I visited a specialist maker of ward and workshop logistics equipment that sells through dealers. Its users still push wheeled carts by hand. It wants a self-driving indoor robot with a top module that drives under a cart, locks on, takes it along and sets it free. It expects 500 a year.

- **Load:** 100 kg, on the robot's deck or as the laden cart's weight.
- **Driving:** 1.5 m/s. 5% ramps. 10 mm sills with the load on deck. A laden stop from full speed within 1 m on the level.
- **Space:** without a cart it turns on the spot in a 1.2 m aisle.
- **Mass:** 105 kg at most, for the dealers' lifting gear.
- **Carts:** guide faces 586 mm apart, from 355 to 415 mm above the floor. Each has two 16 mm holes, 520 mm apart and 387 mm up. Underside at 450 mm, legs 680 mm apart, both ends open.
- **Power:** ten hours on a charge. Their 24 V dock gives 20 A through two contacts on the centreline of the robot's front, 92 and 140 mm up.
- **Safety:** ISO 3691-4, including a person lying down, tested with a 200 mm cylinder.
- **Surroundings:** dry, 5 to 40 °C, IP20. Low covers get kicked.
- **Other top modules:** these bolt to four M8 threads, 610 x 406 mm, and must stay interchangeable.
- **Remote support:** dealers add their own cellular router, 110 x 96 x 31 mm, with four hinged antennas.
- **Breakdown:** one person must be able to free the cart and push the robot aside. It must brake when let go.
- **Service:** dealers use ordinary hand tools.
- **Cost:** about €10,000 to build, with modest tooling.

---

**What has to move, and where it has to turn**

I allow 92 kg for the robot, so 192 kg moves. Gathering speed at 1 m/s² takes 192 N, and rolling at 2% another 38 N. That is 230 N, or 7.2 N m at each of two 125 mm wheels. A 5% ramp at steady speed takes 94 + 38 = 132 N.

The aisle settles the wheel layout. With driven wheels at the rear casters' line, the front corner would sweep a circle of about 1.57 m. I put two driven wheels near the middle, 34 mm behind it, and a caster near each corner. The farthest corner then swings 538 mm from the turning centre, a circle of 1.08 m.

**Grip without lifting the robot**

Six rigid wheels would lose drive in the first hollow. The casters therefore carry the payload, and each driven wheel hangs on a sprung trailing arm of 6 mm steel with 20 mm of travel each way. Traction changes the wheel's load by the pivot's height over the arm's length. I set the pivot low and far ahead: 66/180 = 0.37.

The spring is long and soft: 4 mm wire, 260 mm free, 96 mm fitted, 1.1 N/mm. Its 181 N gives 181 x 271/180 = 273 N at the wheel, and about 319 N with the drive's weight. A 10 mm hollow costs only 25 N. A spring with 10 N/mm at the wheel would lose 100 N.

Each wheel has a bought 250 W, 24 V gearmotor. 0.68 N m x 15 x 0.9 gives 9 N m, with 18 N m for peaks, and 3,500/15 = 233 rpm gives 1.53 m/s. The gearbox is offset, because a coaxial 80 mm motor would hang 22 mm above the floor. When the wheel scrubs sideways, its 319 N act 31 mm outside the outer 6002 bearing, and 190 N act at the floor, 62.5 mm below the shaft. Together they make 22 N m. That puts about 960 N on the bearing, well below its static rating of nearly 3 kN, and 66 MPa in the 15 mm shaft.

At a 10 mm sill the two front casters carry about 623 N and need 0.65 of that, 402 N. At a friction of 0.6 the driven wheels can push with about 490 N.

**A low frame that takes the load straight down**

The deck lies at 420 mm, 30 mm under the cart. Each corner of the load passes through a pillar, a foot, a 30 mm box post and the caster below it. The posts stand on the module pattern of 610 x 406 mm, so one set of points serves both.

The battery is 150 mm high with a 38 mm handle. Standing on the 6 mm chassis plate it would reach the shell's roof, so it hangs through the plate in a front bay. The motor controller sits in the rear bay, and the two motors lie between them.

At 500 a year I laser-cut S235 sheet and weld it with sawn tube. A cast frame would need large tools and as much machining. Tabs and slots locate the suspension lugs, and the module threads are tapped after welding so that their pattern holds.

The deck is 6 mm aluminium. Steel would add about 12 kg and use up nearly all the mass allowance. As a beam of 610 mm span with 100 kg at its middle it sees about 56 MPa beside the hatch and sags about 8 mm, with the walls not counted. The lock's highest screws lie 7 mm below it, so the walls must help under such a load. Spread over the deck, 100 kg gives about 5 mm.

**Holding a cart**

A lifting deck would have to rise 30 mm before it even touched the cart, then raise 100 kg. The cart has wheels, so I only lock it. Four 12 mm stainless pins slide out 25 mm and reach 19 mm into its holes, with tapered noses to find them.

Two pins sit on each slide bar, and a long tail rod guides the bar inward so that it can't rack. One 300 N screw actuator moves the left bar, and a lever and two links move the right one the opposite way. Two actuators would cost more and could disagree. I allow 100 N for friction, and the stroke takes 1.1 s.

Both drives at peak pull 2 x 18/0.0625 = 576 N. On one pin, 28 mm outside its bush, that gives 95 MPa, and about 140 MPa in the 10 mm spigot that holds the pin in its bar. The screw locks itself. A hexagon shaft leads its manual override to the module's front, which the cart leaves open, and 25/3 = 8.3 turns of a 6 mm key free the cart.

HDPE rails guide the cart with 3 mm to spare on each side.

**Seeing a person on the floor**

Two bought 270° safety scanners at opposite corners see all round. Their plane lies at 192 mm, 8 mm below the top of the test cylinder. Two metres away, a tilt of 0.23° uses that up, so each scanner stands on three levelling screws. Two depth cameras watch the way ahead, and two ultrasonic sensors look outward from the front wheel wells.

**Covers**

The shell and four skirts are vacuum-formed ABS, trimmed on a router. Injection moulds for an 890 x 580 mm shell don't suit this volume or the tooling budget. The skirts hang on shoulder screws, so they can grow with heat. Steel noses stand just behind the side aprons, and a stay behind the rear one, to take kicks.

**Power, wires and service**

The 24 V, 55 Ah pack holds 1,320 Wh; 40 Ah would last only 7.9 h with computer and radios at full load. Its 77 cells of 5 Ah, 22 mm thick and 70 mm long, lie in two layers of ten by four. They weigh 5.4 kg, so the case stays 150 mm high and the pack within 8 kg. Main current runs in 10 mm² silicone wire through a disconnect switch, a 40 A breaker and two safety contactors in series. Motor leads have slack for the suspension and are clipped just ahead of their plugs. A tie holds the router's leads under the shell's rim, out of the scan plane.

The welded frame comes first, then drives, sensors, electrics trays, battery, wiring, casters, skirts and shell. The module goes on with four M8 bolts, and its deck follows. The bolts stay within reach through holes in the deck. Changing the battery means taking off module and shell. A hole in the front beam lets a key down to the strap's front screw.

**Check**

- **100 kg:** met by calculation for a load spread over the deck: each caster carries about 312 N and is rated for 100 kg. For a load on one spot it isn't shown. In the middle, the deck alone would sag onto the lock's screws, so the walls' help must be worked out, or the deck ribbed. Over one post, the caster would carry 981 + 66 = 1,047 N, above its rated 981 N, so stronger casters are needed. Both cases are then to be tested.
- **1.5 m/s:** 1.53 m/s by calculation.
- **5% ramp:** met. It takes 4.1 N m a wheel. The brakes hold 288 N, and the treads' grip at full droop about 264 N, against 94 N.
- **10 mm sill:** 402 N needed of 490 N; to be tested.
- **Stop within 1 m:** 288 N on 192 kg gives 0.75 m, and I estimate up to 0.82 m with the brakes' lag. The strongest brakes reach the limit of grip; to be tested.
- **Aisle:** met, 1.08 m.
- **Mass:** 92 kg, an estimate to be weighed.
- **Carts:** met. The rails are 580 mm wide, the deck is at 420 mm, and the casters swing to 612 mm between the legs. The pins' noses find the holes only if the robot stops within about 5 mm lengthwise, which is to be tested.
- **Ten hours:** not shown yet. With computer and radios at full load the robot draws 109 W. With a tenth of the 1,320 Wh kept back, 1,188/109 gives 10.9 h. This assumes 30 W for driving, which is to be measured; up to 39 W still gives ten hours. Rolling laden at full speed takes 38 x 1.5 = 57 W at the wheels alone, so the buyer must say how much of the day the robot drives. A higher average than 39 W needs a larger pack.
- **Dock contacts:** met, at 92 and 140 mm, 3.5 mm behind the skirt's face.
- **ISO 3691-4, IP20, 5 to 40 °C and kicks:** to be tested.
- **Other modules:** the threads fit, but the two driven wheels alone would carry the whole weight of the 65 kg base. A light module needs ballast.
- **Router:** met, outside the rear of the shell.
- **Breakdown:** met by calculation. The cart comes free without power. Pushing needs a key, a held button and some charge, because the brakes open electrically. They close when the button is let go. Rolling and the gears' friction take a push of about 38 + 32 = 70 N on the level, laden. To keep charge for the brakes, the computer switches the robot off with a tenth left: 132 Wh could lift the brakes, at 12 W, for 11 h. For a pack that is quite flat or dead, a 24 V, 5 Ah hand pack with a charging plug comes in the box, to be kept charged near the dock. One turns the disconnect switch off, lays the hand pack on the deck and plugs it into the charging inlet; key and button then work as before. Even if the electronics wake and draw 79 W, its 120 Wh last 120/(79 + 12) = 1.3 h, and the plug's pilot contact keeps the drives off.
- **Hand tools:** met, with hexagon keys, spanners, a nut driver, a flat screwdriver for terminals and rail clips, and side cutters for the ties.
- **Cost:** not costed, so the €10,000 stays open until the parts and work are priced. Formed covers, the laser-cut frame and the single lock actuator serve it.

Two more weak spots remain. When the empty robot brakes, its rear casters keep only about 19 N by estimate, so the springs must be gauged to within 10 N. The hand release's hexagons have 0.05 mm of room, and some pairs will need fitting by hand unless the sockets are made wider before series production.

design.py (build123d, millimetres) builds the pieces and their assembly, and ends with product, the parts list, where each made piece names the folder of its shop programs. Its other words: bodies: what moves as one, the first standing still; joins: how the copies of a body hold; joints: a tree, each at 0 in the pose drawn; holds_by: the pair that keeps a setting, or hand, or load; stops: copies that meet at the end of a range; loops: pins that close a linkage; couples: gears, screws, belts and cables; rolls: how it runs on the floor; springs: their two ends; order: each copy with the way it comes from, and how far; show: about six seconds of the product at work; along: threaded on before the wire is fixed; carries: the load of its use; yearly: how many are made in a year; spec: the ratings, loads, sizes and flows of such a product; drives: what moves each axis; tools: tool points with their payload; unit: two parts of one bought reducer or screw; harnesses: wires and cables with their ends, holds and runs, cut to length. Part 1 of 4:

FILE: design.py
"""Autonomous mobile robot for 100 kg, with a cart-locking top module and an added cellular router.

The rear is +x, the left side -y. Of a pair of copies, -1 is the left or front one and -2 the right or rear one.
"""
import functools
import itertools
import math

from build123d import *


SIDES = (-1, 1)
PITCH = {3: 0.5, 4: 0.7, 5: 0.8, 6: 1, 6.35: 0.7, 8: 1.25, 10: 1.5, 12: 1, 16: 1.5, 22: 1.5}
CLEAR = {3: 3.4, 4: 4.5, 5: 5.5, 6: 6.6, 6.35: 6.5, 8: 9, 10: 10.5, 16: 16.3, 22: 22.3}  # 22.3 is the hole of IEC 60947-5-1
THREAD_DEPTH = {4: 12, 5: 12, 6: 16}  # of blind holes
SMA_D = 6.35  # 1/4-36 thread of an SMA socket

# Shell
SHELL_X, SHELL_Y, SHELL_CORNER = 425, 270, 50
SWELL, SWELL_X, SWELL_CORNER, SWELL_BLEND = 26, 150, 60, 300  # the plan swells toward each scanner, and clears it by 4
RIM_Z, SHOULDER_Z, TOP_Z = 212, 312, 352
SHELL_DRAFT, SHELL_EDGE = 2.6, 10
STEP_X, STEP_Y, STEP_CORNER, STEP_DRAFT, STEP_COVE = 391, 238, 24, 15, 22
SHELL_WALL, SHELL_SET = 3.8, 0.1  # it sinks into its foam by what the formed top runs over
PAD_WINDOW, WINDOW_CORNER = 32, 4
CUSHION_L, CUSHION_AT = 130, 110
SOCKET_WINDOWS = [((-266, -148), (42, 60)), ((-144, -172), (58, 40))]

# Skirts, each drawn with its face on y = 0
SKIRT_X, SKIRT_Y, SKIRT_WALL = 419, 263, 2.7
SKIRT_TOP, BAND_Z, APRON_Z = 175, 143, 59
SKIRT_DRAFT, SKIRT_SLOPE, SKIRT_EDGE, SKIRT_TOP_EDGE, APRON_CORNER = 3, 10, 9, 5, 16
SIDE_SKIRT = dict(ends=(-345, 369), apron=178, arch=62, depth=32)
END_SKIRT = dict(ends=(-213, 191), apron=102, arch=55, depth=38)
WHEEL_NOTCH = (224, 13)
DIFFUSER_T, DIFFUSER_SETBACK, DIFFUSER_OVERHANG, GLUE_LINE = 3, 4.5, 9, 0.18
CAMERA_Y, CAMERA_Z, CAMERA_SINK, CAMERA_TOE, CAMERA_LEAN = 58, 116, 7, 20, 13
CAMERA_POCKET, CAMERA_SLOTS, CAMERA_SLOT_W = (22, 88), [(19, 40), (-24, 30)], 11
CONTACT_Z, CONTACT_WINDOW = (140, 92), (30, 26, 3.5)
SKIRT_BRACKET_X, END_BRACKET_X, SKIRT_REACH, BRACKET_T = (-194, -106, 106, 194), (-122, 122), 42, 3  # where a driver passes the wheels
BRACKET_RISER, RIVET_X, RIVET_Y = 26, 10, 13
SHOULDER_D, SKIRT_FLOAT = 7, 1  # the skirts hang on shoulder screws, and can grow by so much with heat
APRON_SCREW_Y, APRON_LUG_Z, APRON_LUG, LUG_HOLE, END_LUG_Y = 22, 61.3, (20, 23), 15, 60
APRON_BACKING = SKIRT_WALL + 1.3  # from an apron's face to the stays that take a kick
COVER_W, COVER_R = 65, 51
COVER_BACK, COVER_TONGUE, COVER_HOLE, COVER_ACCESS, COVER_EAR = 8, 3, (30, 0), 11, (38, 30)

# Frame
PLATE_Z, PLATE_T, PLATE_X, PLATE_Y = 157, 6, 385, 230
PLATE_TOP = PLATE_Z + PLATE_T
PLATE_NOTCH_X, PLATE_NOTCH_W, SCANNER_CHAMFER, PLAIN_CHAMFER = 368, 190, 70, 48
POST_X, POST_Y, POST, POST_WALL, POST_R = 305, 203, 30, 3, 4  # module mounts and casters, 610 x 406
PAD_Z, PAD_T = TOP_Z, 8
BEAM, BEAM_WALL, BEAM_R, BEAM_TOP, VENT_D = 20, 2, 3, 343, 4
DRIVER_HOLE, NUT_DRIVER_HOLE = 10, 16
SHEET, SHEET_R = 2, 2
WALL_X, WALL_Y, WALL_TOP, GROMMET_HOLE = 316, 214, 232, 25
END_GROMMETS, SIDE_GROMMET = [(-115, 183), (0, 205), (115, 183)], (262, 205)
BAY_Y, BAY_Z, BAY_X = 95, 50, (56, 358)
BAY_WINDOW = ((312, 78), (18, 20))
REAR_OPENING = ((190, 0), (210, 168))
WELL_X, WELL_Y, WELL_Z, WELL_NOSE = 170, 226, 56, (68, 110)
APRON_REACH = SKIRT_X - APRON_SCREW_Y - BAY_X[1]
LACING_Y, LACING_X, LACING_Z, LACING = 94, (-25, 58), 217, (12, 4)
LEAD_X, LEAD_Z, CLIP_T, CLIP_EAR = 142, 69, 2, 7
LEADS = {"motor": (44, 7.6), "encoder": (11, 4.2)}  # from the middle, and diameter
SOCKET_PLATE, SOCKET_Z, SOCKET_H, SOCKET_UNDER = (190, 85), 339, 16, 21
STOP_SOCKET, SUPPLY_SOCKET, NETWORK_SOCKET, AERIAL_SOCKET = (-266, -133), (-266, -163), (-158, -172), (-130, -168)

# Wheels and casters
WHEEL_D, WHEEL_W, AXLE_X, TRACK, TRAIL = 125, 32, 34, 445, 40
AXLE_Z = WHEEL_D / 2
CASTER_RIM_D, GUARD_D, FORK_W, CROWN_T, STEM_L = 110, 86, 44, 12, 15
SWIVELS = (0, 0, 6, 0)

# Drive units
HUB_D, HUB_L, HUB_DISH, SHAFT_D, KEY = 108, 22, 88, 15, 5
PIVOT_X, PIVOT_Z, PIVOT_D, WHEEL_TRAVEL = -146, 66, 16, 20  # as low and as far ahead as floor and caster allow, so that torque hardly loads or lifts the wheel
SWING = round(math.degrees(math.asin(WHEEL_TRAVEL / (AXLE_X - PIVOT_X))), 1)
ARM_Y, ARM_T, ARM_R, ARM_TOP, ARM_BOTTOM = 200, 6, 7.5, 67, -17  # outer face; flanges measured from the pivot
ARM_EYE, ARM_DEPTH, ARM_FLANGE, ARM_SLOT = 40, 26, (12, 88), (31, 15)  # the top flange ends 10 short of the gearbox
LUG_Y, LUG_T, LUG_W, LUG_TAB, TAB_PLAY = (124, 206), 8, 32, (16, 5), 0.25  # inner and outer lug; their faces toward the arm
TUBE_D, TUBE_L, BUSH_D, BUSH_L, BUSH_FLANGE = 28, 77.5, 20, 20, 2
MOTOR_X, MOTOR_Z, MOTOR_D, MOTOR_L, BRAKE_L, ENCODER_L = -6, 95, 80, 94, 28, 16
MOTOR_GLAND, BRAKE_GLAND, ENCODER_GLANDS = (MOTOR_D / 2 + 6, 0, MOTOR_L - 11), (37, 0, BRAKE_L / 2), [(28, 0, 11), (28, 0, 4)]
MOTOR_OFFSET = math.hypot(MOTOR_X - AXLE_X, MOTOR_Z - AXLE_Z)
GEARBOX_L, GEARBOX_D, NOSE_D, NOSE_L = 46, 84, 38, 10
GEARBOX_HOLES = [(MOTOR_OFFSET + a * 20, b * 20) for a in SIDES for b in SIDES]
BEARING_Z = (-41, -7)
HUB_Z = (TRACK - WHEEL_W) / 2 - (ARM_Y - ARM_T)  # from the gearbox's face to the hub
SHAFT_END, KEYWAY_TO = HUB_Z + HUB_L - 0.5, SHAFT_D / 2 + 2.3
SPRING_X, SPRING_Y, SPRING_D, SPRING_WIRE, SPRING_COILS, SPRING_FREE = 125, 150, 68, 4, 9, 260
SEAT_T, SEAT_H, SEAT_HOLES = 3, 10, [(-16, 0), (16, 0)]
SEAT_Z = PIVOT_Z + ARM_BOTTOM + ARM_T
SPRING_L = PLATE_Z - SEAT_Z - 2 * SEAT_T
BUFFER_X, BUFFER_Y, BUFFER_D, BUFFER_H = -80, 166, 30, 15
DROOP_D, DROOP_T, DROOP_Z = 12, 5.5, 103.5

# Sensors and lights
SCANNER_X, SCANNER_Y, SCAN_Z, SCANNER_BACK = 384, 229, 192, 54
SCANNER_SHEET, SCANNER_HOLES = 4, [(y, z) for y in (4, 36) for z in (30, 66)]
SCANNER_JACKS = [(77, 4), (77, 48), (103, 26)]  # the pair sets the roll and the third the pitch
SCANNER_FOOT = [(64, -9), (84, -9), (116, 23), (116, 32), (87, 61), (64, 61)]
JACK_D, JACK_L, JACK_PAD, JACK_HEAD, JACK_LIFT = 12, 25, (16, 3), (9, 6), 5
BLOCK, BLOCK_R, BLOCK_Z, BLOCK_HOLES, CONTACT_HOLES = (53.5, 30, 82), 3, 74, (90, 136), (10, 36)
CONTACT_STUD = sum(CONTACT_HOLES) / 2
SCANNER_GLANDS = [(SCANNER_BACK + 12, y, 94) for y in (22, 40)]  # safety lead and scan data
SONAR_Y, SONAR_Z, SONAR_HOLES = 80, 86, (-16, 16)
INLET_Z, INLET_FEET = 28, [(-17, -13), (-17, 13)]
POWER_BUTTON, BUTTON_PLATE = (334, 197), (26, 49)
SIDE_STRIP, END_STRIP, STRIP_T, STRIP_SOCKET = (628, 215), (306, -120), 1.5, (6, 6, 4.6)  # length, and place of the socket's mouth

# Electrics
BATTERY, BATTERY_X, MAT_T, MAT_CORNER, STRAP_HOLE, STRAP_Y = (230, 165, 150), -176, 3, 8, 129, -30
BATTERY_Z, BATTERY_HANDLE = BAY_Z + SHEET + MAT_T, (116, 20, 38)
FOAM_FITTED, FOAM_BITE, STRAP_PAD_X = 5.2, 0.3, 82  # 8 mm foam is squeezed by 35%, and drawn a little into what it presses on
TRAY, TRAY_Y, SPACER_L = (560, 104, 3), 156, 6
TRAY_TOP = PLATE_TOP + SPACER_L + TRAY[2]
TRAY_HOLES = [[(x, b * 20) for x in xs for b in SIDES] for xs in ((-238, 270), (-270, 270))]  # clear of the beams, for a straight driver
RAIL_L, RAIL_H, RAIL_HOLES = 520, 7.5, [(-230, 0), (-10, 0), (230, 0)]  # top-hat rail 35 x 7.5, EN 60715
RAIL_STANDOFF_D = 7.1  # under the middle hole, which a driver reaches through the fuse block's gap
RAIL_ROW = ["Distribution block-1", "Safety controller-1", "Brake terminal-1", "Converter-1", "Fuse block-1", "Latching relay-1", "Contactor-1", "Contactor-2",
            "Dock relay-1", "Charge diode-1", "Breaker-1"]
UNIT_W = {"Distribution block": 56, "Safety controller": 108, "Brake terminal": 14, "Converter": 50, "Fuse block": 33, "Latching relay": 44, "Contactor": 55,
          "Dock relay": 24, "Charge diode": 33, "Breaker": 36}
UNIT_H, UNIT_GAP, END_CLAMP = 62, 0.1, (5.2, 48, 30)
UNIT_EDGES = list(itertools.accumulate((UNIT_W[copy[:-2]] + UNIT_GAP for copy in RAIL_ROW), initial=-254.5))
CLAMP_X = [x + s * (END_CLAMP[0] + UNIT_GAP) / 2 for x, s in zip((UNIT_EDGES[0], UNIT_EDGES[-1]), SIDES)]
COMPUTER, COMPUTER_X = (115, 102, 50), 185
COMPUTER_HOLES = [(a * 37.5, b * 37.5) for a in SIDES for b in SIDES]  # VESA 75
ACCESS_POINT, ACCESS_X, ACCESS_HOLES = (113, 89, 28), 50, [(-35, 0), (35, 0)]
BOARD, BOARD_X, BOARD_T, STANDOFF_L = (180, 90, 3), -135, 1.6, 8
BOARD_HOLES = [(x, b * 40) for x in (-85, 0, 85) for b in SIDES]
BOARD_PLUGS = {"J1": (26, 31), "J2": (56, 31), "J3": (41, 31), "J4": (71, 31), "J5": (11, 31), "J6": (-14, 31), "J7": (-74, -28), "J8": (-42, 33), "J9": (-74, 10),
               "J10": (76, -10), "J11": (-74, -9), "J12": (-74, 29), "J13": (78, -26), "J14": (2, 2), "J16": (-60, -31)}
CONTROLLER, CONTROLLER_X = (110, 120, 36), 238
CONTROLLER_HOLES = [(a * 45, b * 45) for a in SIDES for b in SIDES]
SPEAKER_X, SPEAKER_HOLES = 18, [(0, -42), (0, 42)]
DISCONNECT, DISCONNECT_BODY, BUTTON_BODY = (205, 122), (40, 40, 40), (30, 32, 44)

# Top module
DECK, DECK_CORNER, DECK_Z = (785, 560, 6), 50, 420
MODULE_Z, MODULE_T, FOOT_T = 350, 3, 5
MODULE_X, MODULE_Y, MODULE_CORNER = DECK[0] / 2 - 1, DECK[1] / 2 - 1, DECK_CORNER - 1
FLOOR_Z, MODULE_TOP = PAD_Z + FOOT_T + MODULE_T, DECK_Z - DECK[2]
ACCESS_D, SIGHT_D, DECK_EDGE = 22, 4, 0.8
PILLAR_BORE, PILLAR_FLOOR, PILLAR_SPIGOT, OPENING_CORNER = 15, 9, 1.5, 8
DECK_HOLES = [(a * 333, b * 175) for a in SIDES for b in SIDES]
SIGHT_HOLES = [(a * 256, b * 192) for a in SIDES for b in SIDES]
HATCH, HATCH_Y, HATCH_CORNER, HATCH_LEDGE, HATCH_PLAY = (450, 115, 3), -144, 5, 15, 0.4
HATCH_HOLES = [(x, b * 50) for x in (-217.5, 0, 217.5) for b in SIDES]
GUIDE, GUIDE_Z, GUIDE_TAPER, GUIDE_TIP, GUIDE_SINK, GUIDE_BORE = (692, 50, 11), 385, 60, 3, 5, 9
GUIDE_HOLES, GUIDE_PLAY = (-300, -170, -40, 40, 170, 300), 1.5
PIN_X, PIN_Z, PIN_D, PIN_OPENING = 260, 387, 12, 26
BUTTON_Z, STOP_Y, RESET_Y, AERIAL_Y = 390, 10, 57, -32

# Cart lock
STROKE, BAR, BAR_Y, BAR_L, PIN_L, PIN_NOSE = 25, 20, 192, 556, 85, 10
PIN_SPIGOT, TAIL_SPIGOT, SPIGOT_L, PIN_WASHER_T = 10, 14, BAR - 0.3, 2
PIN_BLOCK, PIN_BLOCK_HOLES, PIN_BLOCK_DOWELS = (40, 45, 40), [(a * 13.5, a * 15) for a in SIDES], [(a * 13.5, -a * 15) for a in SIDES]
DOWEL_D, DOWEL_L, CLINCH_HOLE = 4, 12, 6.4
PIN_BUSH_D, PIN_BUSH_L, PIN_PLAY = 16, 12, 0.5  # short and loose: a block may lean 2.5 degrees with the welded floor
PIN_BLOCK_Y = BAR_Y + BAR / 2 + STROKE + PIN_BLOCK[1] / 2
TAIL_X, TAIL_D, TAIL_L, TAIL_JOURNAL = 80, 16, 172, 42  # a slide's guides stand 264 apart
TAIL_BLOCK_Y = BAR_Y - BAR / 2 - TAIL_L - BUSH_FLANGE - PIN_BLOCK[1] / 2
LEVER_X, LINK_W, LINK_T, LINK_EYE = 30, 18, 5, 8
LEVER_ARM, LINK_L, LINK_Z = math.hypot(LEVER_X, STROKE / 2), BAR_Y + STROKE / 2, PIN_Z + BAR / 2
LEVER_ANGLE = math.degrees(math.atan2(STROKE / 2, LEVER_X))
COLLAR_L = LINK_T + 1.8
ACTUATOR_Y, ACTUATOR_FOOT, ACTUATOR_HOLES = -100, 4, [(x, b * 30) for x in (-24, 60) for b in SIDES]
ACTUATOR_LEAD, SPINDLE_L = 3, 98
OVERRIDE_X, OVERRIDE_Y, OVERRIDE_D, OVERRIDE_L = -29, -54, 14, 39  # mouth of the actuator's socket for turning it by hand
RELEASE_X, RELEASE_HEX, RELEASE_SOCKET, RELEASE_BLOCK_X = -390, 6, 12, -360
RELEASE_L, SOCKET_HEX, RELEASE_MOUTH = OVERRIDE_X - RELEASE_X, RELEASE_HEX + 0.05, RELEASE_HEX + 1.6
PROXIMITY, PROXIMITY_HOLES = [(-120, BAR_Y - 8), (-60, BAR_Y + STROKE + 8)], [(-4, 0), (10, 0)]
LOCK_BOARD, LOCK_BOARD_AT = (90, 60, 3), (-150, 40)
LOCK_BOARD_HOLES = [(a * 40, b * 25) for a in SIDES for b in SIDES]
LOCK_PLUGS = {"J1": (-39, -12), "J2": (34, -8), "J3": (0, 22), "J4": (20, 22)}

# Added router
ROUTER, ROUTER_Z, ROUTER_FLANGE, ROUTER_PAD = (31, 110, 96), 310, 9, 3
ROUTER_HOLES, WELL_NUT_D, ROUTER_TAPE_Z = [(b * 30, -52.5) for b in SIDES], 8, -24
RIM_TIE_Y, RIM_TIE_RISE, RIM_TIE_DROP = 8, 10, 6  # a tie mount lies so far over the shell's rim, and the router's leads so far under it
ROUTER_SCREW_HEADS = [(17, 21), (9, 16), (22, -32), (7, 40), (7, -40)]
AERIAL_X, AERIAL_Z, AERIAL_L, KNUCKLE_Z, STUD_TAIL = 18, (38, -25, -38), 130, 18, 7
AERIAL_SWINGS = [(-7, 4, -25), (2, -1, -15), (-2, -1, 0), (1, -7, 0)]

POSTS = [(a * POST_X, b * POST_Y) for a in SIDES for b in SIDES]
SHELL_WINDOWS = [(post, (PAD_WINDOW, PAD_WINDOW)) for post in POSTS] + SOCKET_WINDOWS
ON = (Align.CENTER, Align.CENTER, Align.MIN)
UNDER = (Align.CENTER, Align.CENTER, Align.MAX)
UP, DOWN, REAR, FRONT, RIGHT, LEFT = (0, 0, 1), (0, 0, -1), (1, 0, 0), (-1, 0, 0), (0, 1, 0), (0, -1, 0)

# Adhesive tie mounts: what each is stuck on, where, its way up, and the way of its bundle
MOUNT_H, BEAM_UNDER = 5.5, BEAM_TOP - BEAM
TIE_MOUNTS = {
    **{name: ("Chassis plate-1", (x, y, PLATE_TOP), UP, way) for name, x, y, way in (
        ("front 1", -340, -98, (-0.6, 0.8, 0)), ("front 2", -342, 10, RIGHT), ("dock", -334, 60, RIGHT))},
    **{f"light {k}": ("End wall-1", (SHEET - WALL_X, y, 200), REAR, RIGHT) for k, y in ((1, -55), (2, 60), (3, 160))},
    **{f"light {k + 3}": (f"End wall-{k}", (a * WALL_X, -a * 80, 209), (a, 0, 0), RIGHT) for k, a in enumerate(SIDES, 1)},
    **{f"inlet {k}": ("End wall-2", (WALL_X - SHEET, y, 182), FRONT, RIGHT) for k, y in ((1, -60), (2, 45))},
    "key": ("End wall-2", (WALL_X - SHEET, -62, 220), FRONT, UP),
    **{f"front beam {k}": ("End beam-1", (-POST_X, y, BEAM_UNDER), DOWN, RIGHT) for k, y in enumerate((-50, 95), 1)},
    **{f"right beam {k}": ("Side beam-2", (x, POST_Y, BEAM_UNDER), DOWN, REAR) for k, x in enumerate((-225, -150, -60, 25, 110, 235), 1)},
    **{f"rear beam {k}": ("End beam-2", (POST_X, y, BEAM_UNDER), DOWN, RIGHT) for k, y in enumerate((85, -55, -150), 1)},
    **{f"left beam {k}": ("Side beam-1", (x, -POST_Y, BEAM_UNDER), DOWN, REAR) for k, x in enumerate((-180, -60), 1)},
    **{name: ("Module floor-1", (x, y, FLOOR_Z), UP, way) for name, x, y, way in (
        ("stop 1", -266, OVERRIDE_Y, RIGHT), ("stop 2", -255, 40, RIGHT), ("stop 3", -180, 95, REAR), ("stop 4", -65, 85, REAR), ("stop 5", 83, 80, REAR), ("stop 6", 220, 38, REAR),
        ("supply", -186, OVERRIDE_Y, RIGHT), ("actuator", -114, OVERRIDE_Y, RIGHT), ("switches", -165, 150, RIGHT),
        ("aerial 1", -55, -168, REAR), ("aerial 2", 90, -168, REAR), ("aerial 3", 200, -110, (0.8, 0.6, 0)), ("aerial 4", 290, -40, REAR))},
}

# Sockets of the bought units: kind, middle of the mouth, way out, row of pins
MOUTH_DEPTH = 2
MOUTHS = {"SB50": (36, 16.5), "RJ45": (14, 13.5), "USB-A": (16.5, 8.5), "USB-B": (12.5, 11.5), "barrel": (10, 10), "SMA": (8.5, 8.5), "MR60": (19.5, 8.5),
          **{f"Micro-Fit 2x{k}": (max(3 * k + 1.5, 7.5), 7.5 if k > 1 else 4.5) for k in range(1, 5)},
          **{f"pluggable 3.81 {k}": (3.81 * k + 1.5, 11.5) for k in (2, 3, 4, 6, 10)}}
USB_C, CAMERA_PORT, CAMERA_LEAD = (8.3, 2.5, 6.5), (0, 45, -15), (0, 50, -30)
PORTS = {
    "Battery": {"power": ("SB50", (80, 45, BATTERY[2] + 8), UP, REAR), "data": ("Micro-Fit 2x2", (95, 2, BATTERY[2]), UP, REAR)},
    "Computer": {"supply": ("barrel", (48, 51, 30), RIGHT, REAR), "network": ("RJ45", (28, 51, 30), RIGHT, REAR),
                 **{f"usb {k + 1}": ("USB-A", (8 - 18 * k, 51, 30), RIGHT, UP) for k in range(4)},
                 "serial 1": ("pluggable 3.81 4", (40, -5, 50), UP, REAR), "serial 2": ("pluggable 3.81 4", (40, 25, 50), UP, REAR), "serial 3": ("pluggable 3.81 3", (-40, 25, 50), UP, REAR)},
    "Access point": {"supply": ("barrel", (-42, 44.5, 16), RIGHT, REAR), "aerial": ("SMA", (-44, -12, 28), UP, REAR),
                     **{f"lan {k + 1}": ("RJ45", (-18 + 20 * k, 44.5, 16), RIGHT, REAR) for k in range(4)}},
    "Motor controller": {"power": ("SB50", (38, 30, 36), UP, RIGHT), "logic": ("Micro-Fit 2x1", (0, 40, 36), UP, RIGHT),
                         "usb": ("USB-B", (38, -35, 36), UP, RIGHT), "torque off": ("Micro-Fit 2x2", (10, -10, 36), UP, RIGHT),
                         **{f"{name} {k + 1}": (kind, (-55, s * y, 22), FRONT, RIGHT) for k, s in enumerate(SIDES)
                            for name, kind, y in (("motor", "MR60", LEADS["motor"][0]), ("encoder", "Micro-Fit 2x4", LEADS["encoder"][0]))}},
    "Safety controller": {"scanner 1": ("pluggable 3.81 6", (-38, 30, UNIT_H), UP, REAR), "scanner 2": ("pluggable 3.81 6", (38, 4, UNIT_H), UP, REAR),
                          "stop": ("pluggable 3.81 6", (-30, 4, UNIT_H), UP, REAR), "coils": ("pluggable 3.81 10", (28, 30, UNIT_H), UP, REAR),
                          "supply": ("pluggable 3.81 6", (18, -28, UNIT_H), UP, REAR), "network": ("RJ45", (43, -28, UNIT_H), UP, REAR),
                          "relays": ("pluggable 3.81 4", (4, 4, UNIT_H), UP, REAR),
                          **{f"speed {k}": ("Micro-Fit 2x3", (x, -28, UNIT_H), UP, REAR) for k, x in ((1, -26), (2, -8))}},
    "Brake terminal": {f"brake {k}": ("Micro-Fit 2x1", (0, y, UNIT_H), UP, REAR) for k, y in ((1, -35), (2, -22))},
    "Converter": {"out": ("pluggable 3.81 2", (-14, -28, UNIT_H), UP, REAR)},
    "Cellular router": {"network": ("RJ45", (12, 34, -48), DOWN, RIGHT), "supply": ("Micro-Fit 2x1", (12, 48, -48), DOWN, RIGHT)},
}
# Push-in terminals of the rail units: middle of the row, poles, pitch
TERMINALS = {
    "Distribution block": {"main": ((0, -28), 6, 9), "control": ((0, 36), 2, 6)},
    "Brake terminal": {"control": ((0, 36), 2, 6)},
    "Converter": {"main": ((10, -28), 2, 14)},
    "Fuse block": {"in": ((6, -28), 2, 9), "logic": ((-11, -28), 1, 0), "converter": ((-8, 22), 1, 0), "control": ((0, 36), 2, 6)},
    "Latching relay": {"main": ((0, -28), 2, 14), "twin": ((0, 22), 2, 9), "control": ((0, 36), 4, 6)},  # control: set coil, reset coil
    "Contactor": {"main": ((0, -28), 2, 14), "control": ((0, 36), 6, 6)},  # control: coil, mirror contact, brake pole
    "Dock relay": {"main": ((0, -28), 1, 0), "out": ((0, 22), 1, 0), "control": ((0, 36), 2, 6)},
    "Charge diode": {"main": ((0, -28), 2, 14), "out": ((-3, 28), 1, 0)},
    "Breaker": {"main": ((0, -28), 2, 12), "twin": ((3, 28), 1, 0)},
}


# ---------------------------------------------------------------- features that many pieces share

def tan(degrees):
    return math.tan(math.radians(degrees))


def facing(origin, normal, x_dir=None):
    """A plane through origin that looks along normal; its x is level."""
    return Plane(origin, x_dir=x_dir or (REAR if abs(normal[2]) == 1 else (-normal[1], normal[0], 0)), z_dir=normal)


def seat(origin, normal, x_dir=None):
    return facing(origin, normal, x_dir).location


def outline(plane, points, radius=0):
    with BuildSketch(plane) as sketch:
        with BuildLine():
            Polyline(*points, close=True)
        make_face()
        if radius:
            fillet(sketch.vertices(), radius)
    return sketch.sketch


def folded(plane, points, t=SHEET, r=SHEET_R):
    """The section of a bent sheet, whose metal lies to the left of the way through points."""
    way = [Vector(p) for p in points]
    lefts = [Vector(0, 0, 1).cross(b - a).normalized() for a, b in zip(way, way[1:])]
    back = [p + (m + n) * (t / (1 + m.dot(n))) for p, m, n in zip(way, lefts[:1] + lefts, lefts + lefts[-1:])]
    bends = [(p, q) if m.cross(n).Z > 0 else (q, p) for p, q, m, n in zip(way[1:], back[1:], lefts, lefts[1:])]
    with BuildSketch(plane) as section:
        with BuildLine():
            Polyline(*way, *back[::-1], close=True)
        make_face()
        for outer, inner in bends:
            fillet(section.vertices().sort_by_distance(inner)[0], r)
            fillet(section.vertices().sort_by_distance(outer)[0], r + t)
    return section.sketch


def drill(plane, points, d, depth):
    with Locations(*[plane.location * Pos(*p) for p in points]):
        Cylinder(d / 2, depth, align=UNDER, mode=Mode.SUBTRACT)


def tap_blind(plane, points, d):
    """The core hole goes three pitches deeper than the thread."""
    drill(plane, points, d, THREAD_DEPTH[d])
    drill(plane, points, d - PITCH[d], THREAD_DEPTH[d] + 3 * PITCH[d])


def countersink(plane, points, d, depth):
    with Locations(*[plane.location * Pos(*p) for p in points]):
        CounterSinkHole(CLEAR[d] / 2, 1.12 * d, depth, 90)  # head of ISO 10642


def disc(d, z0, z1, at=(0, 0), mode=Mode.ADD):
    with Locations((*at, z0)):
        Cylinder(d / 2, z1 - z0, align=ON, mode=mode)


def hexagon(flats, z0, z1, mode=Mode.ADD):
    with BuildSketch(Plane.XY.offset(z0)) as section:
        RegularPolygon(flats / 2, 6, major_radius=False)
    extrude(section.sketch, amount=z1 - z0, mode=mode)


def slab(size, radius, z0, z1, at=(0, 0), mode=Mode.ADD):
    with BuildSketch(Plane.XY.offset(z0)) as plan:
        with Locations(at):
            RectangleRounded(size[0], size[1], radius)
    extrude(plan.sketch, amount=z1 - z0, mode=mode)


def rims(builder, *heights):
    """The round edges at these heights."""
    return [e for e in builder.edges().filter_by(GeomType.CIRCLE) if abs(e.normal().Z) > 0.99 and any(abs(e.arc_center.Z - z) < 1e-4 for z in heights)]


def sockets(unit):
    for kind, at, out, row in PORTS.get(unit, {}).values():
        with Locations(facing(at, out, row)):
            Box(*MOUTHS[kind], MOUTH_DEPTH, align=UNDER, mode=Mode.SUBTRACT)
    for (x, y), poles, pitch in TERMINALS.get(unit, {}).values():
        drill(Plane.XY.offset(UNIT_H), [(x + (k - (poles - 1) / 2) * pitch, y) for k in range(poles)], 4, 1)


def spots(place, points):
    """Where points of a placed piece lie in the plan."""
    return [tuple((place * Pos(*p)).position)[:2] for p in points]


# ---------------------------------------------------------------- places that several pieces share

SCANNER_PLACES = [Pos(s * SCANNER_X, s * SCANNER_Y, SCAN_Z) * Rot(0, 0, 135 + 90 * s) for s in SIDES]
SIDE_PLACES = [Rot(0, 0, turn) * Pos(0, -SKIRT_Y, 0) for turn in (0, 180)]
END_PLACES = [Rot(0, 0, turn) * Pos(0, -SKIRT_X, 0) for turn in (-90, 90)]
BRACKET_XS = (SKIRT_BRACKET_X, SKIRT_BRACKET_X, END_BRACKET_X, END_BRACKET_X)
APRON_XS = (WELL_X - SHEET / 2 - APRON_REACH,) * 2 + (END_LUG_Y,) * 2
SKIRT_BRACKETS = [place * Pos(x, SKIRT_WALL, PLATE_Z) for place, xs in zip(SIDE_PLACES + END_PLACES, BRACKET_XS) for x in xs]
RIVET_FACE = Plane((0, RIVET_Y, SKIRT_TOP + RIVET_Y * tan(SKIRT_SLOPE)), x_dir=REAR, z_dir=(0, -tan(SKIRT_SLOPE), 1))  # on a skirt's top, under its diffuser
BRACKET_FACE = Plane(Pos(0, -SKIRT_WALL, -PLATE_Z) * RIVET_FACE.location)
APRON_FACE = facing((0, APRON_SCREW_Y, APRON_Z - SKIRT_WALL), DOWN)
CAMERA_POCKETS = [Pos(s * CAMERA_Y, CAMERA_SINK, CAMERA_Z) * Rot(0, 0, -s * CAMERA_TOE) * Rot(90, 0, 0) * Rot(0, 0, -s * CAMERA_LEAN) for s in (1, -1)]
CAMERA_PLACES = [END_PLACES[0] * pocket * Pos(0, 0, -SKIRT_WALL - 2.5) for pocket in CAMERA_POCKETS]
CAMERA_SCREWS = [place * Pos(0, y, -25 - SHEET) * Rot(180, 0, 0) for place in CAMERA_PLACES for y in (-22.5, 22.5)]
INLET_PLACE = Pos(366, -197, PLATE_TOP) * Rot(0, 0, -45)
TRAY_PLACES = [Pos(0, s * TRAY_Y, TRAY_TOP) for s in SIDES]
SWELL_ANGLE = math.degrees(math.atan2(SWELL, SHELL_Y + SWELL))
ROUTER_PLACE = Pos(SHELL_X + ROUTER_PAD + 1.2, 0, RIM_Z) * Rot(0, 0, -SWELL_ANGLE / 2) * Rot(0, -SHELL_DRAFT, 0) * Pos(0, 0, ROUTER_Z - RIM_Z)
STUD_SEATS = [((AERIAL_X, s * ROUTER[1] / 2, AERIAL_Z[k]), (0, s, 0)) for s, k in ((-1, 0), (-1, 1), (1, 0), (1, 2), (-1, 2))]
ROUTER_FIXINGS = [ROUTER_PLACE * seat((0, y, z), REAR) for y, z in ROUTER_HOLES]
# A tie draws the router's leads up under the shell's rim, and keeps them out of the scan plane
RIM_FACE = Plane(Pos(SHELL_X, 0, RIM_Z - SHELL_SET) * Rot(0, 0, -SWELL_ANGLE) * Pos(-SHELL_WALL, RIM_TIE_Y) * Rot(0, -90 - SHELL_DRAFT, 0))
TIE_MOUNTS["rim"] = ("Shell-1", tuple(RIM_FACE.from_local_coords((RIM_TIE_RISE, 0))), tuple(RIM_FACE.z_dir), tuple(RIM_FACE.x_dir))


# ---------------------------------------------------------------- shell, skirts and light band

@functools.cache
def shell_body(inset):
    """The solid whose skin lies inset under the shell's outside."""
    half = [(SHELL_X, -SHELL_Y), (SHELL_X, 0), (SHELL_X + SWELL, SHELL_Y + SWELL), (SWELL_X, SHELL_Y)]
    step_in = inset * tan(45 - STEP_DRAFT / 2)
    with BuildPart() as body:
        with BuildSketch(Plane.XY.offset(RIM_Z)) as plan:
            Polygon(*half, *[(-x, -y) for x, y in half], align=None)
            for (x, y), radius in zip(half, (SHELL_CORNER, SWELL_BLEND, SWELL_CORNER, SWELL_BLEND)):
                fillet([plan.vertices().sort_by_distance((s * x, s * y, 0))[0] for s in SIDES], radius)
            if inset:
                offset(amount=-inset)
        extrude(amount=SHOULDER_Z - RIM_Z - inset, taper=SHELL_DRAFT)
        fillet(body.edges().group_by(Axis.Z)[-1], SHELL_EDGE - inset)
        with BuildSketch(Plane.XY.offset(SHOULDER_Z - inset)):
            RectangleRounded(2 * (STEP_X - step_in), 2 * (STEP_Y - step_in), STEP_CORNER - step_in)
        extrude(amount=TOP_Z - SHOULDER_Z, taper=STEP_DRAFT)
        fillet(body.edges().group_by(Axis.Z)[-1], SHELL_EDGE - inset)
        shoulder = body.faces().filter_by(Plane.XY).sort_by(Axis.Z)[1]
        fillet(shoulder.inner_wires()[0].edges(), STEP_COVE + inset)
    return body.part


def make_shell():
    with BuildPart() as shell:
        add(shell_body(0))
        add(shell_body(SHELL_WALL), mode=Mode.SUBTRACT)
        for at, size in SHELL_WINDOWS:
            slab(size, WINDOW_CORNER, TOP_Z - 2 * SHELL_WALL, TOP_Z, at, Mode.SUBTRACT)
        for fixing in ROUTER_FIXINGS:
            drill(Plane(fixing), [(0, 0)], WELL_NUT_D, 12)
    return shell.part


def camera_pocket(inset):
    """The hollow in front of a camera, with its floor on z = -inset."""
    grow = inset * tan(45 - 30 / 2)
    with BuildPart() as pocket:
        with BuildSketch(Plane.XY.offset(-inset)):
            RectangleRounded(CAMERA_POCKET[0] + 2 * grow, CAMERA_POCKET[1] + 2 * grow, 10 + grow)
        extrude(amount=22, taper=-30)
        fillet(pocket.edges().group_by(Axis.Z)[0], 3 + inset)
    return pocket.part


def skirt_body(ends, apron, arch, depth, inset=0, cameras=False):
    """The solid whose skin lies inset under a skirt's outside: a band, and an apron between two wheel arches."""
    with BuildPart() as body:
        for y in (inset, depth):
            grow, top = y * tan(SKIRT_DRAFT) - inset, SKIRT_TOP + y * tan(SKIRT_SLOPE) - inset
            band, side, foot = BAND_Z - grow, apron + grow, APRON_Z - grow
            with BuildSketch(Plane.XZ.offset(-y)):
                with BuildLine():
                    lower = FilletPolyline((ends[0], band), (-side, band), (-side, foot), (side, foot), (side, band), (ends[1], band),
                                           radius=[arch - grow, APRON_CORNER + grow, APRON_CORNER + grow, arch - grow])
                    Polyline(lower @ 1, (ends[1], top), (ends[0], top), lower @ 0)
                make_face()
        loft(ruled=True)
        rim = body.faces().sort_by(Axis.Y)[0].edges()
        fillet([e for e in rim if e.center().Z < BAND_Z + SKIRT_EDGE], SKIRT_EDGE - inset)
        fillet(body.faces().sort_by(Axis.Y)[0].edges().sort_by(Axis.Z)[-1], SKIRT_TOP_EDGE - inset)
        if cameras:
            with Locations(*CAMERA_POCKETS):
                add(camera_pocket(inset), mode=Mode.SUBTRACT)
            fillet(body.edges(Select.NEW), 4.5 - inset)
    return body.part


def mitred(ends, depth):
    """The plan of a skirt: both ends are cut back at 45 degrees."""
    return [(ends[0], 0), (ends[1], 0), (ends[1] - depth, depth), (ends[0] + depth, depth)]


def skirt_holes(sizes):
    """Where the rivets lie on RIVET_FACE, and the screws on APRON_FACE"""
    k = 0 if sizes == SIDE_SKIRT else 2
    return [(x + a * RIVET_X, 0) for x in BRACKET_XS[k] for a in SIDES], [(a * APRON_XS[k], 0) for a in SIDES]


def skirt(sizes, cameras=False):
    rivets, feet = skirt_holes(sizes)
    with BuildPart() as formed:
        add(skirt_body(**sizes, cameras=cameras))
        add(skirt_body(**{**sizes, "depth": sizes["depth"] + 1}, inset=SKIRT_WALL, cameras=cameras), mode=Mode.SUBTRACT)
        for end, inward in zip(sizes["ends"], (1, -1)):
            cut_back = [(end, SKIRT_WALL), (end + inward * 50, SKIRT_WALL + 50), (end, SKIRT_WALL + 50)]
            extrude(outline(Plane.XY, cut_back), amount=RIM_Z, dir=UP, mode=Mode.SUBTRACT)
        countersink(RIVET_FACE, rivets, 3, 2 * SKIRT_WALL)
        drill(APRON_FACE, feet, SHOULDER_D + SKIRT_FLOAT, 2 * SKIRT_WALL)
    return formed.part


def make_side_skirt():
    with BuildPart() as side:
        add(skirt(SIDE_SKIRT))
        with Locations((0, SIDE_SKIRT["depth"], APRON_Z)):
            Box(WHEEL_NOTCH[0], 2 * WHEEL_NOTCH[1], 16, mode=Mode.SUBTRACT)
    return side.part


def make_rear_skirt():
    return skirt(END_SKIRT)


def make_front_skirt():
    with BuildPart() as front:
        add(skirt(END_SKIRT, cameras=True))
        with BuildSketch(Plane.XZ):
            with Locations(*[(0, z) for z in CONTACT_Z]):
                RectangleRounded(*CONTACT_WINDOW)
        extrude(amount=-SKIRT_WALL - 1, mode=Mode.SUBTRACT)
        with BuildSketch(*[Plane(pocket) for pocket in CAMERA_POCKETS]):
            for y, length in CAMERA_SLOTS:
                with Locations((0, y)):
                    SlotOverall(length, CAMERA_SLOT_W, rotation=90)
        extrude(amount=SKIRT_WALL + 1, both=True, mode=Mode.SUBTRACT)
    return front.part


def diffuser_width(sizes):
    return sizes["depth"] + DIFFUSER_OVERHANG - DIFFUSER_SETBACK


def diffuser(sizes):
    """A light guide: a strip shines into its whole inner edge, and the white skirt under it throws the light up."""
    (a, b), width = sizes["ends"], diffuser_width(sizes)
    with BuildPart() as strip:
        extrude(outline(Plane.XY, mitred((a + DIFFUSER_SETBACK, b - DIFFUSER_SETBACK), width), 1), amount=DIFFUSER_T, dir=UP)
    return strip.part


def make_side_diffuser():
    return diffuser(SIDE_SKIRT)


def make_end_diffuser():
    return diffuser(END_SKIRT)


COVER_PLACE = Pos(-SKIRT_X + COVER_R - 1, SKIRT_Y - COVER_R + 1, 0) * Rot(0, 0, 135)
COVER_SCREW = spots(COVER_PLACE, [COVER_HOLE])[0]


def cover_body(inset):
    top, bottom = SKIRT_TOP + DIFFUSER_T - inset, BAND_Z - 1 + inset
    with BuildPart() as body:
        with BuildSketch(Plane.XZ) as section:
            Polygon((0, bottom - COVER_R * tan(SKIRT_DRAFT)), (COVER_R - inset, bottom), (COVER_R - inset, top), (0, top + COVER_R * tan(SKIRT_SLOPE)), align=None)
            fillet(section.vertices().group_by(Axis.X)[-1], 7 - inset)
        revolve(axis=Axis.Z)
    return body.part


def cover_moulding():
    with BuildPart() as cover:
        add(cover_body(0))
        add(cover_body(SKIRT_WALL), mode=Mode.SUBTRACT)
        # a tongue lies under the chassis plate's ear
        for x, wide, thick in ((COVER_BACK, 40, COVER_TONGUE - 0.5), (COVER_R, 42, COVER_TONGUE + 0.3)):
            with BuildSketch(facing((x, 0, PLATE_Z - COVER_TONGUE / 2), REAR)):
                Rectangle(wide, thick)
        loft(ruled=True)
        add(cover_body(0), mode=Mode.INTERSECT)
        extrude(outline(Plane.XY, [(COVER_BACK, 1 - COVER_W / 2), (COVER_R + 1, -COVER_W / 2), (COVER_R + 1, COVER_W / 2), (COVER_BACK, COVER_W / 2 - 1)]),
                amount=RIM_Z, dir=UP, mode=Mode.INTERSECT)
    return cover.part


def make_corner_cover():
    """Closes the band at the front right corner; x points out of the corner."""
    with BuildPart() as cover:
        add(cover_moulding())
        drill(Plane.XY.offset(PLATE_Z + 1), [COVER_HOLE], CLEAR[5], COVER_TONGUE + 2)
        drill(Plane.XY.offset(BAND_Z + 4), [COVER_HOLE], COVER_ACCESS, 10)  # lets screw and key in from below
    return cover.part


# ---------------------------------------------------------------- casters and scanners (bought)

def make_caster_head():
    """The fixed race of the swivel, with its M10 stem; a 22 mm spanner fits between flange and fork."""
    with BuildPart() as head:
        disc(40, -2, 0)
        hexagon(22, -CROWN_T, -2)
        disc(10, 0, STEM_L)
        disc(30, -CROWN_T - 12, -CROWN_T)
    return head.part


def make_caster_fork():
    """Drawn about the swivel axis, on the floor."""
    crown = PLATE_Z - CROWN_T
    with BuildPart() as fork:
        with BuildSketch(Plane.XZ) as side:
            Polygon((-22, 134), (-22, 102), (50, 38), (70, 60), (20, 108), (20, 134), align=None)
            for corner, radius in (((-22, 102), 40), ((50, 38), 16), ((70, 60), 7), ((20, 108), 14)):
                fillet(side.vertices().sort_by_distance((*corner, 0))[0], radius)
        extrude(amount=FORK_W / 2, both=True)
        fillet([e for e in fork.edges() if abs(abs(e.center().Y) - FORK_W / 2) < 0.01 and e.center().Z < 133], 2.5)
        with BuildSketch():
            with Locations((50, 0)):
                SlotCenterToCenter(100, FORK_W + 0.2)
        extrude(amount=crown, mode=Mode.INTERSECT)
        disc(FORK_W - 0.4, 130, crown)
        with Locations(Pos(TRAIL, 0, AXLE_Z) * Rot(90, 0, 0)):
            Cylinder(WHEEL_D / 2 + 4, WHEEL_W + 3, mode=Mode.SUBTRACT)
            Cylinder(4, WHEEL_W + 3)
        for s in SIDES:
            with BuildSketch(Plane.XZ.offset(s * FORK_W / 2)), Locations((TRAIL, AXLE_Z)):
                SlotOverall(24, 15, rotation=-45)  # seam round the oval axle cap
                SlotOverall(22.4, 13.4, rotation=-45, mode=Mode.SUBTRACT)
            extrude(amount=0.6, both=True, mode=Mode.SUBTRACT)
        disc(30.1, crown - 12.1, crown, mode=Mode.SUBTRACT)
    return fork.part


def make_caster_wheel():
    with BuildPart() as wheel:
        Cylinder(CASTER_RIM_D / 2, WHEEL_W)
        for s in SIDES:
            drill(facing((0, 0, s * WHEEL_W / 2), (0, 0, s)), [(0, 0)], GUARD_D + 2, 3)
        Hole(4.03)
    return wheel.part


def tread(bore, edge):
    with BuildPart() as ring:
        Cylinder(WHEEL_D / 2, WHEEL_W)
        fillet(ring.edges().filter_by(GeomType.CIRCLE), edge)
        Hole(bore / 2)
    return ring.part


def make_caster_tyre():
    return tread(CASTER_RIM_D, 8)


def make_thread_guard():
    with BuildPart() as guard:
        revolve(outline(Plane.XZ, [(4, 13.1), (GUARD_D / 2, 13.1), (GUARD_D / 2, 15.5), (25, 17.5), (4, 17.5)]), Axis.Z)
    return guard.part


def make_scanner():
    """Hangs upside down; z = 0 is the scan plane, and its back is toward +x."""
    with BuildPart() as scanner:
        with BuildSketch(Plane.XY.offset(20)):
            Circle(49)
            Polygon((0, -49), (SCANNER_BACK, -51), (SCANNER_BACK, 51), (0, 49), align=None)
        extrude(amount=88)
        with Locations(*[facing(gland, REAR) for gland in SCANNER_GLANDS]):
            Cylinder(7, 12, align=UNDER)  # glands of the system plug
        drill(facing((SCANNER_BACK, 0, 0), REAR), SCANNER_HOLES, 5, 9)
    return scanner.part


def make_scanner_hood():
    with BuildPart() as hood:
        revolve(outline(Plane.XZ, [(0, -44), (46, -44), (48, -42), (48, -36), (44.5, -33), (44.5, -18), (46.5, -17), (46.5, -13), (44.5, -12), (36, 13), (38, 14), (38, 20), (0, 20)]), Axis.Z)
    return hood.part

# ---------------------------------------------------------------- top module, outside

def module_wall(buttons, z=BUTTON_Z):
    """Half of the wall, rolled round two corners; the seams lie behind the guide rails."""
    with BuildPart() as wall:
        plan = folded(Plane.XY.offset(MODULE_Z), [(0, -MODULE_Y), (MODULE_X, -MODULE_Y), (MODULE_X, MODULE_Y), (0, MODULE_Y)], MODULE_T, MODULE_CORNER - MODULE_T)
        extrude(plan, amount=MODULE_TOP - MODULE_Z, dir=UP)
        for s in SIDES:
            side = facing((0, s * MODULE_Y, 0), (0, s, 0))
            drill(side, [(-s * PIN_X, PIN_Z)], PIN_OPENING, MODULE_T)
            drill(side, [(-s * x, GUIDE_Z) for x in GUIDE_HOLES if x > 0], 3, MODULE_T)
        for y, thread in buttons:
            drill(facing((MODULE_X, 0, 0), REAR), [(y, z)], CLEAR[thread], MODULE_T)
    return wall.part


def make_module_front_wall():
    """A hexagon key reaches the cart lock's hand release through its hole"""
    return module_wall([(-OVERRIDE_Y, 16)], PIN_Z)


def make_module_rear_wall():
    return module_wall([(STOP_Y, 22), (RESET_Y, 22), (AERIAL_Y, SMA_D)])


def make_deck():
    """Its top is z = 0."""
    with BuildPart() as deck:
        slab(DECK, DECK_CORNER, -DECK[2], 0)
        chamfer(deck.edges().group_by(Axis.Z)[-1], DECK_EDGE)
        slab([v + 2 * HATCH_PLAY for v in HATCH], HATCH_CORNER + HATCH_PLAY, -HATCH[2], 0, (0, HATCH_Y), Mode.SUBTRACT)
        slab([v - 2 * HATCH_LEDGE for v in HATCH], OPENING_CORNER, -DECK[2], 0, (0, HATCH_Y), Mode.SUBTRACT)  # hand opening under the hatch
        drill(Plane.XY, POSTS, ACCESS_D, DECK[2])
        countersink(Plane.XY, DECK_HOLES, 6, DECK[2])
        drill(Plane.XY, [(x, HATCH_Y + y) for x, y in HATCH_HOLES], 3, DECK[2])
        drill(Plane.XY, SIGHT_HOLES, SIGHT_D, DECK[2])
    return deck.part


def make_hatch():
    with BuildPart() as hatch:
        slab(HATCH, HATCH_CORNER, -HATCH[2], 0)
        countersink(Plane.XY, HATCH_HOLES, 3, HATCH[2])
    return hatch.part


def make_guide_rail():
    """Its back is z = 0, and y is up. It floats on shoulder screws, so that it can grow with heat."""
    half, t = GUIDE[0] / 2, GUIDE[2]
    with BuildPart() as rail:
        plan = [(-half, 0), (half, 0), (half, GUIDE_TIP), (half - GUIDE_TAPER, t), (GUIDE_TAPER - half, t), (-half, GUIDE_TIP)]
        extrude(outline(Plane.XZ, plan), amount=GUIDE[1] / 2, both=True)
        drill(Plane.XY.offset(t), [(s * PIN_X, PIN_Z - GUIDE_Z) for s in SIDES], PIN_OPENING, t)
        with Locations(*[(x, 0, t) for x in GUIDE_HOLES]):
            CounterBoreHole((4 + GUIDE_PLAY) / 2, GUIDE_BORE / 2, GUIDE_SINK)
    return rail.part


def slide_rod(spigot, profile):
    """Its shoulder is z = 0; a screw draws the spigot into the slide bar"""
    r = spigot / 2 - 0.02
    with BuildPart() as rod:
        revolve(outline(Plane.XZ, [(0, -SPIGOT_L), (r - 0.5, -SPIGOT_L), (r, 0.5 - SPIGOT_L), (r, 0), *profile, (0, profile[-1][1])]), Axis.Z)
        tap_blind(facing((0, 0, -SPIGOT_L), DOWN), [(0, 0)], 5)
    return rod.part


def make_lock_pin():
    r = PIN_D / 2 - 0.02
    return slide_rod(PIN_SPIGOT, [(r, 0), (r, PIN_L - PIN_NOSE), (2.5, PIN_L)])


def make_tail_rod():
    r, tip = PIN_D / 2 - 0.02, TAIL_L + TAIL_JOURNAL
    return slide_rod(TAIL_SPIGOT, [(TAIL_D / 2, 0), (TAIL_D / 2, TAIL_L), (r, TAIL_L), (r, tip - 1), (r - 1, tip)])


def make_stop_base():
    """Collar and legend plate of the stop button; the panel's face is z = 0, and y is up."""
    with BuildPart() as base:
        with BuildSketch():
            Circle(30)
            with Locations((0, 40)):
                Rectangle(60, 40, mode=Mode.SUBTRACT)
        extrude(amount=1.5)
        disc(34, 1.5, 5)
        disc(31, 5, 21)
        with Locations((0, 0, 12)), PolarLocations(15.8, 18):
            Cylinder(1, 9, align=ON, mode=Mode.SUBTRACT)
        disc(22, -16, 0)
        disc(20.1, 7, 21, mode=Mode.SUBTRACT)
    return base.part


def make_stop_mushroom():
    with BuildPart() as knob:
        revolve(outline(Plane.XZ, [(0, 11), (10, 11), (10, 25), (15.7, 25), (15.7, 21), (17, 21), (17, 29), (20, 31), (20, 38), (12, 40.5), (11.5, 40), (0, 41)]), Axis.Z)
        fillet(rims(knob, 38), 2.5)
        with Locations((0, 0, 29)), PolarLocations(20.3, 20):
            Cylinder(1, 6, align=ON, mode=Mode.SUBTRACT)
    return knob.part


def make_reset_bezel():
    with BuildPart() as bezel:
        disc(29, 0, 11)
        fillet(rims(bezel, 11), 1.5)
        disc(22, -16, 0)
        disc(23, 6, 11, mode=Mode.SUBTRACT)
    return bezel.part


def make_reset_cap():
    with BuildPart() as cap:
        disc(23, 6, 11.5)
        fillet(rims(cap, 11.5), 0.5)
    return cap.part


def make_aerial_socket():
    """SMA bulkhead coupler, which takes a plug at each end, put in from behind; z = 0 is the panel's back."""
    with BuildPart() as socket:
        hexagon(9.5, -2, 0)
        disc(SMA_D, -10, 16)
        disc(4.6, 14, 16, mode=Mode.SUBTRACT)
        disc(4.6, -10, -8, mode=Mode.SUBTRACT)
    return socket.part


# ---------------------------------------------------------------- added router (bought)

def make_cellular_router():
    """Its back is x = 0."""
    deep, wide, high = ROUTER
    with BuildPart() as router:
        with BuildSketch(Plane.XZ) as section:
            Rectangle(deep, high, align=(Align.MIN, Align.CENTER))
            fillet(section.vertices().group_by(Axis.X)[-1], 8)
            with Locations(*[(deep, z) for z in (-39, -33, -27, -21, 9, 15, 21, 27, 33)]):
                Rectangle(7, 3.4, mode=Mode.SUBTRACT)  # cooling fins
            with Locations((deep, -6)):
                Rectangle(3, 21, mode=Mode.SUBTRACT)
        extrude(amount=wide / 2, both=True)
        with BuildSketch(Plane.YZ):
            RectangleRounded(wide, high + 2 * ROUTER_FLANGE, 3)
            with Locations(*[(y, s * z) for y, z in ROUTER_HOLES for s in SIDES]):
                Circle(CLEAR[4] / 2, mode=Mode.SUBTRACT)
        extrude(amount=2)
        lamps = facing((0, -wide / 2, 0), LEFT)
        drill(lamps, [(AERIAL_X + x, z) for x in (0, 4) for z in range(-3, 9, 3)], 2, 0.6)
        with BuildSketch(lamps) as seams:
            for k in range(4):
                with Locations((AERIAL_X + 1, -7 - 3 * k)):
                    Rectangle(3 + k, 1.6)  # signal bars
            with Locations((15, 20)):
                RectangleRounded(22, 18, 2)  # SIM door
                RectangleRounded(20.8, 16.8, 1.4, mode=Mode.SUBTRACT)
            with Locations(*ROUTER_SCREW_HEADS):
                Circle(2.5)
                Circle(1.9, mode=Mode.SUBTRACT)
                RegularPolygon(0.9, 6)
        extrude(seams.sketch, amount=-0.6, mode=Mode.SUBTRACT)
        for at, out in STUD_SEATS:
            drill(facing(at, out), [(0, 0)], SMA_D, STUD_TAIL + 1)
        sockets("Cellular router")
    return router.part


def make_aerial_stud():
    with BuildPart() as stud:
        hexagon(9.5, 0, 2.5)
        disc(SMA_D, -STUD_TAIL, 9)
    return stud.part


def make_aerial_knuckle():
    """Coupling nut of an antenna, with the ball that its blade swings on."""
    with BuildPart() as knuckle:
        disc(10, 0, 12)
        with PolarLocations(5.2, 16):
            Cylinder(0.55, 6, align=ON, mode=Mode.SUBTRACT)  # grip ribs
        disc(7, 12, KNUCKLE_Z - 2)
        with Locations((0, 0, KNUCKLE_Z)):
            Sphere(4.5)
        disc(SMA_D, 0, 7, mode=Mode.SUBTRACT)
    return knuckle.part


def make_paddle_aerial():
    with BuildPart() as aerial:
        with BuildSketch(Plane.YZ) as blade:
            Polygon((-4, 6), (4, 6), (7, 20), (6, AERIAL_L), (-6, AERIAL_L), (-7, 20), align=None)
            fillet(blade.vertices().group_by(Axis.Y)[-1], 5.5)
        extrude(amount=3, both=True)
        fillet([e for e in aerial.edges() if abs(e.center().X) > 2.9 and e.center().Z > 7], 2)
        disc(11, 0, 9)
        Sphere(4.5, mode=Mode.SUBTRACT)
    return aerial.part


def make_tapered_aerial():
    rows = [(8, 5, 5.2), (30, 4.6, 6), (55, 4.2, 7), (75, 3.8, 7), (92, 3, 4), (110, 2.6, 3), (AERIAL_L, 2.4, 2.7)]
    with BuildPart() as aerial:
        for z, thick, wide in rows:
            with BuildSketch(Plane.XY.offset(z)):
                Ellipse(wide, thick, rotation=90)
        loft()
        fillet(aerial.edges().sort_by(Axis.Z)[-1], 1.5)
        disc(11, 0, 9)
        Sphere(4.5, mode=Mode.SUBTRACT)
    return aerial.part


AERIAL_STUDS = [ROUTER_PLACE * seat(at, out) for at, out in STUD_SEATS]
AERIAL_BLADES = [stud * Pos(0, 0, 2.5 + KNUCKLE_Z) * Rot(*swing) for stud, swing in zip(AERIAL_STUDS, AERIAL_SWINGS)]
DIFFUSER_SEAT = Pos(0, DIFFUSER_SETBACK, SKIRT_TOP + GLUE_LINE + DIFFUSER_SETBACK * tan(SKIRT_SLOPE)) * Rot(SKIRT_SLOPE, 0, 0)


# ---------------------------------------------------------------- welded frame

def make_chassis_plate():
    """Its top is z = 0. Screws go into tapped holes."""
    notch = PLATE_NOTCH_W / 2
    half = [(PLATE_X - PLAIN_CHAMFER, -PLATE_Y), (PLATE_X, PLAIN_CHAMFER - PLATE_Y), (PLATE_X, -notch), (PLATE_NOTCH_X, -notch),
            (PLATE_NOTCH_X, notch), (PLATE_X, notch), (PLATE_X, PLATE_Y - SCANNER_CHAMFER), (PLATE_X - SCANNER_CHAMFER, PLATE_Y)]
    with BuildPart() as plate:
        extrude(outline(Plane.XY, half + [(-x, -y) for x, y in half], 4), amount=PLATE_T, dir=DOWN)
        with BuildSketch(Plane(COVER_PLACE)):
            RectangleRounded(2 * COVER_EAR[0], COVER_EAR[1], 4)
        extrude(amount=-PLATE_T)
        slab((BATTERY[0] + 2, BATTERY[1] + 2), 6, -PLATE_T, 0, (BATTERY_X, 0), Mode.SUBTRACT)
        slab(REAR_OPENING[1], 15, -PLATE_T, 0, REAR_OPENING[0], Mode.SUBTRACT)
        drill(Plane.XY, POSTS, CLEAR[10], PLATE_T)
        drill(Plane.XY, [(SPEAKER_X, 0)], 50, PLATE_T)
        drill(Plane.XY, RAIL_STANDOFF, RAIL_STANDOFF_D, PLATE_T)
        with Locations(*LUGS):
            Box(LUG_TAB[0] + TAB_PLAY, LUG_T + TAB_PLAY, PLATE_T, align=UNDER, mode=Mode.SUBTRACT)
        for d, points in PLATE_THREADS.items():
            drill(Plane.XY, points, d, PLATE_T)
    return plate.part


def make_bay():
    """Hangs under the chassis plate: the battery's in front, the motor controller's behind. Both have the same holes."""
    inner, outer = BAY_X
    end = outer - 3 * SHEET
    with BuildPart() as bay:
        extrude(folded(Plane.YZ.offset(inner), [(-BAY_Y, PLATE_Z), (-BAY_Y, BAY_Z), (BAY_Y, BAY_Z), (BAY_Y, PLATE_Z)]), amount=end - inner, dir=REAR)
        extrude(folded(Plane.XZ, [(end, BAY_Z), (outer, BAY_Z), (outer, PLATE_Z)]), amount=BAY_Y - 3 * SHEET, both=True)
        drill(Plane.XY.offset(BAY_Z + SHEET), [(CONTROLLER_X + x, y) for x, y in CONTROLLER_HOLES], CLEAR[4], SHEET)
        drill(facing((outer, 0, 0), REAR), [(0, z) for z in BLOCK_HOLES], CLEAR[6], SHEET)
        drill(facing((outer, 0, 0), REAR), [(s * SONAR_Y, SONAR_Z + z) for s in SIDES for z in SONAR_HOLES], CLEAR[4], SHEET)
        drill(facing((outer, 0, 0), REAR), [(s * END_LUG_Y, APRON_LUG_Z + LUG_HOLE) for s in SIDES], CLEAR[5], SHEET)
        drill(facing((DISCONNECT[0], BAY_Y, DISCONNECT[1]), RIGHT), [(0, 0)], CLEAR[22], SHEET)
        drill(facing((DISCONNECT[0], -BAY_Y, DISCONNECT[1]), LEFT), [(0, 0)], CLEAR[16], SHEET)
        with BuildSketch(Plane.XZ), Locations(BAY_WINDOW[0]):
            RectangleRounded(*BAY_WINDOW[1], SHEET)
        extrude(amount=BAY_Y, both=True, mode=Mode.SUBTRACT)
    return bay.part


def make_well_wall():
    """Its nose backs the side skirt's apron, and carries its lug."""
    with BuildPart() as wall:
        with BuildSketch() as blank:
            Rectangle(WELL_Y - BAY_Y, PLATE_Z - WELL_Z, align=Align.MIN)
            fillet(blank.vertices().group_by(Axis.X)[-1].sort_by(Axis.Y)[0], 10)
            with Locations((0, WELL_NOSE[0] - WELL_Z)):
                Rectangle(SKIRT_Y - APRON_BACKING - BAY_Y, WELL_NOSE[1] - WELL_NOSE[0], align=Align.MIN)
            fillet(blank.vertices().group_by(Axis.X)[-1], 4)
        extrude(amount=SHEET / 2, both=True)
        drill(Plane.XY.offset(SHEET / 2), [(SKIRT_Y - APRON_SCREW_Y - BAY_Y, APRON_LUG_Z + LUG_HOLE - WELL_Z)], CLEAR[5], SHEET)
    return wall.part


def slot_wall(length, holes):
    """Stands between two posts and closes the scan slot from the electrics."""
    with BuildPart() as wall:
        Box(length, WALL_TOP - PLATE_TOP, SHEET, align=(Align.CENTER, Align.MIN, Align.MAX))
        drill(Plane.XY, [(x, z - PLATE_TOP) for x, z in holes], GROMMET_HOLE, SHEET)
    return wall.part


def make_side_wall():
    return slot_wall(2 * POST_X - POST, [(-SIDE_GROMMET[0], SIDE_GROMMET[1])])


def make_end_wall():
    return slot_wall(2 * POST_Y - POST, END_GROMMETS)


def make_button_plate():
    """Carries the power button, behind the rear left post."""
    with BuildPart() as plate:
        Box(*BUTTON_PLATE, SHEET, align=(Align.MIN, Align.MIN, Align.MAX))
        fillet(plate.edges().filter_by(Axis.Z).sort_by_distance((*BUTTON_PLATE, 0))[0], 6)
        drill(Plane.XY, [(POWER_BUTTON[0] - POST_X - POST / 2, POWER_BUTTON[1] - PLATE_TOP)], CLEAR[16], SHEET)
    return plate.part
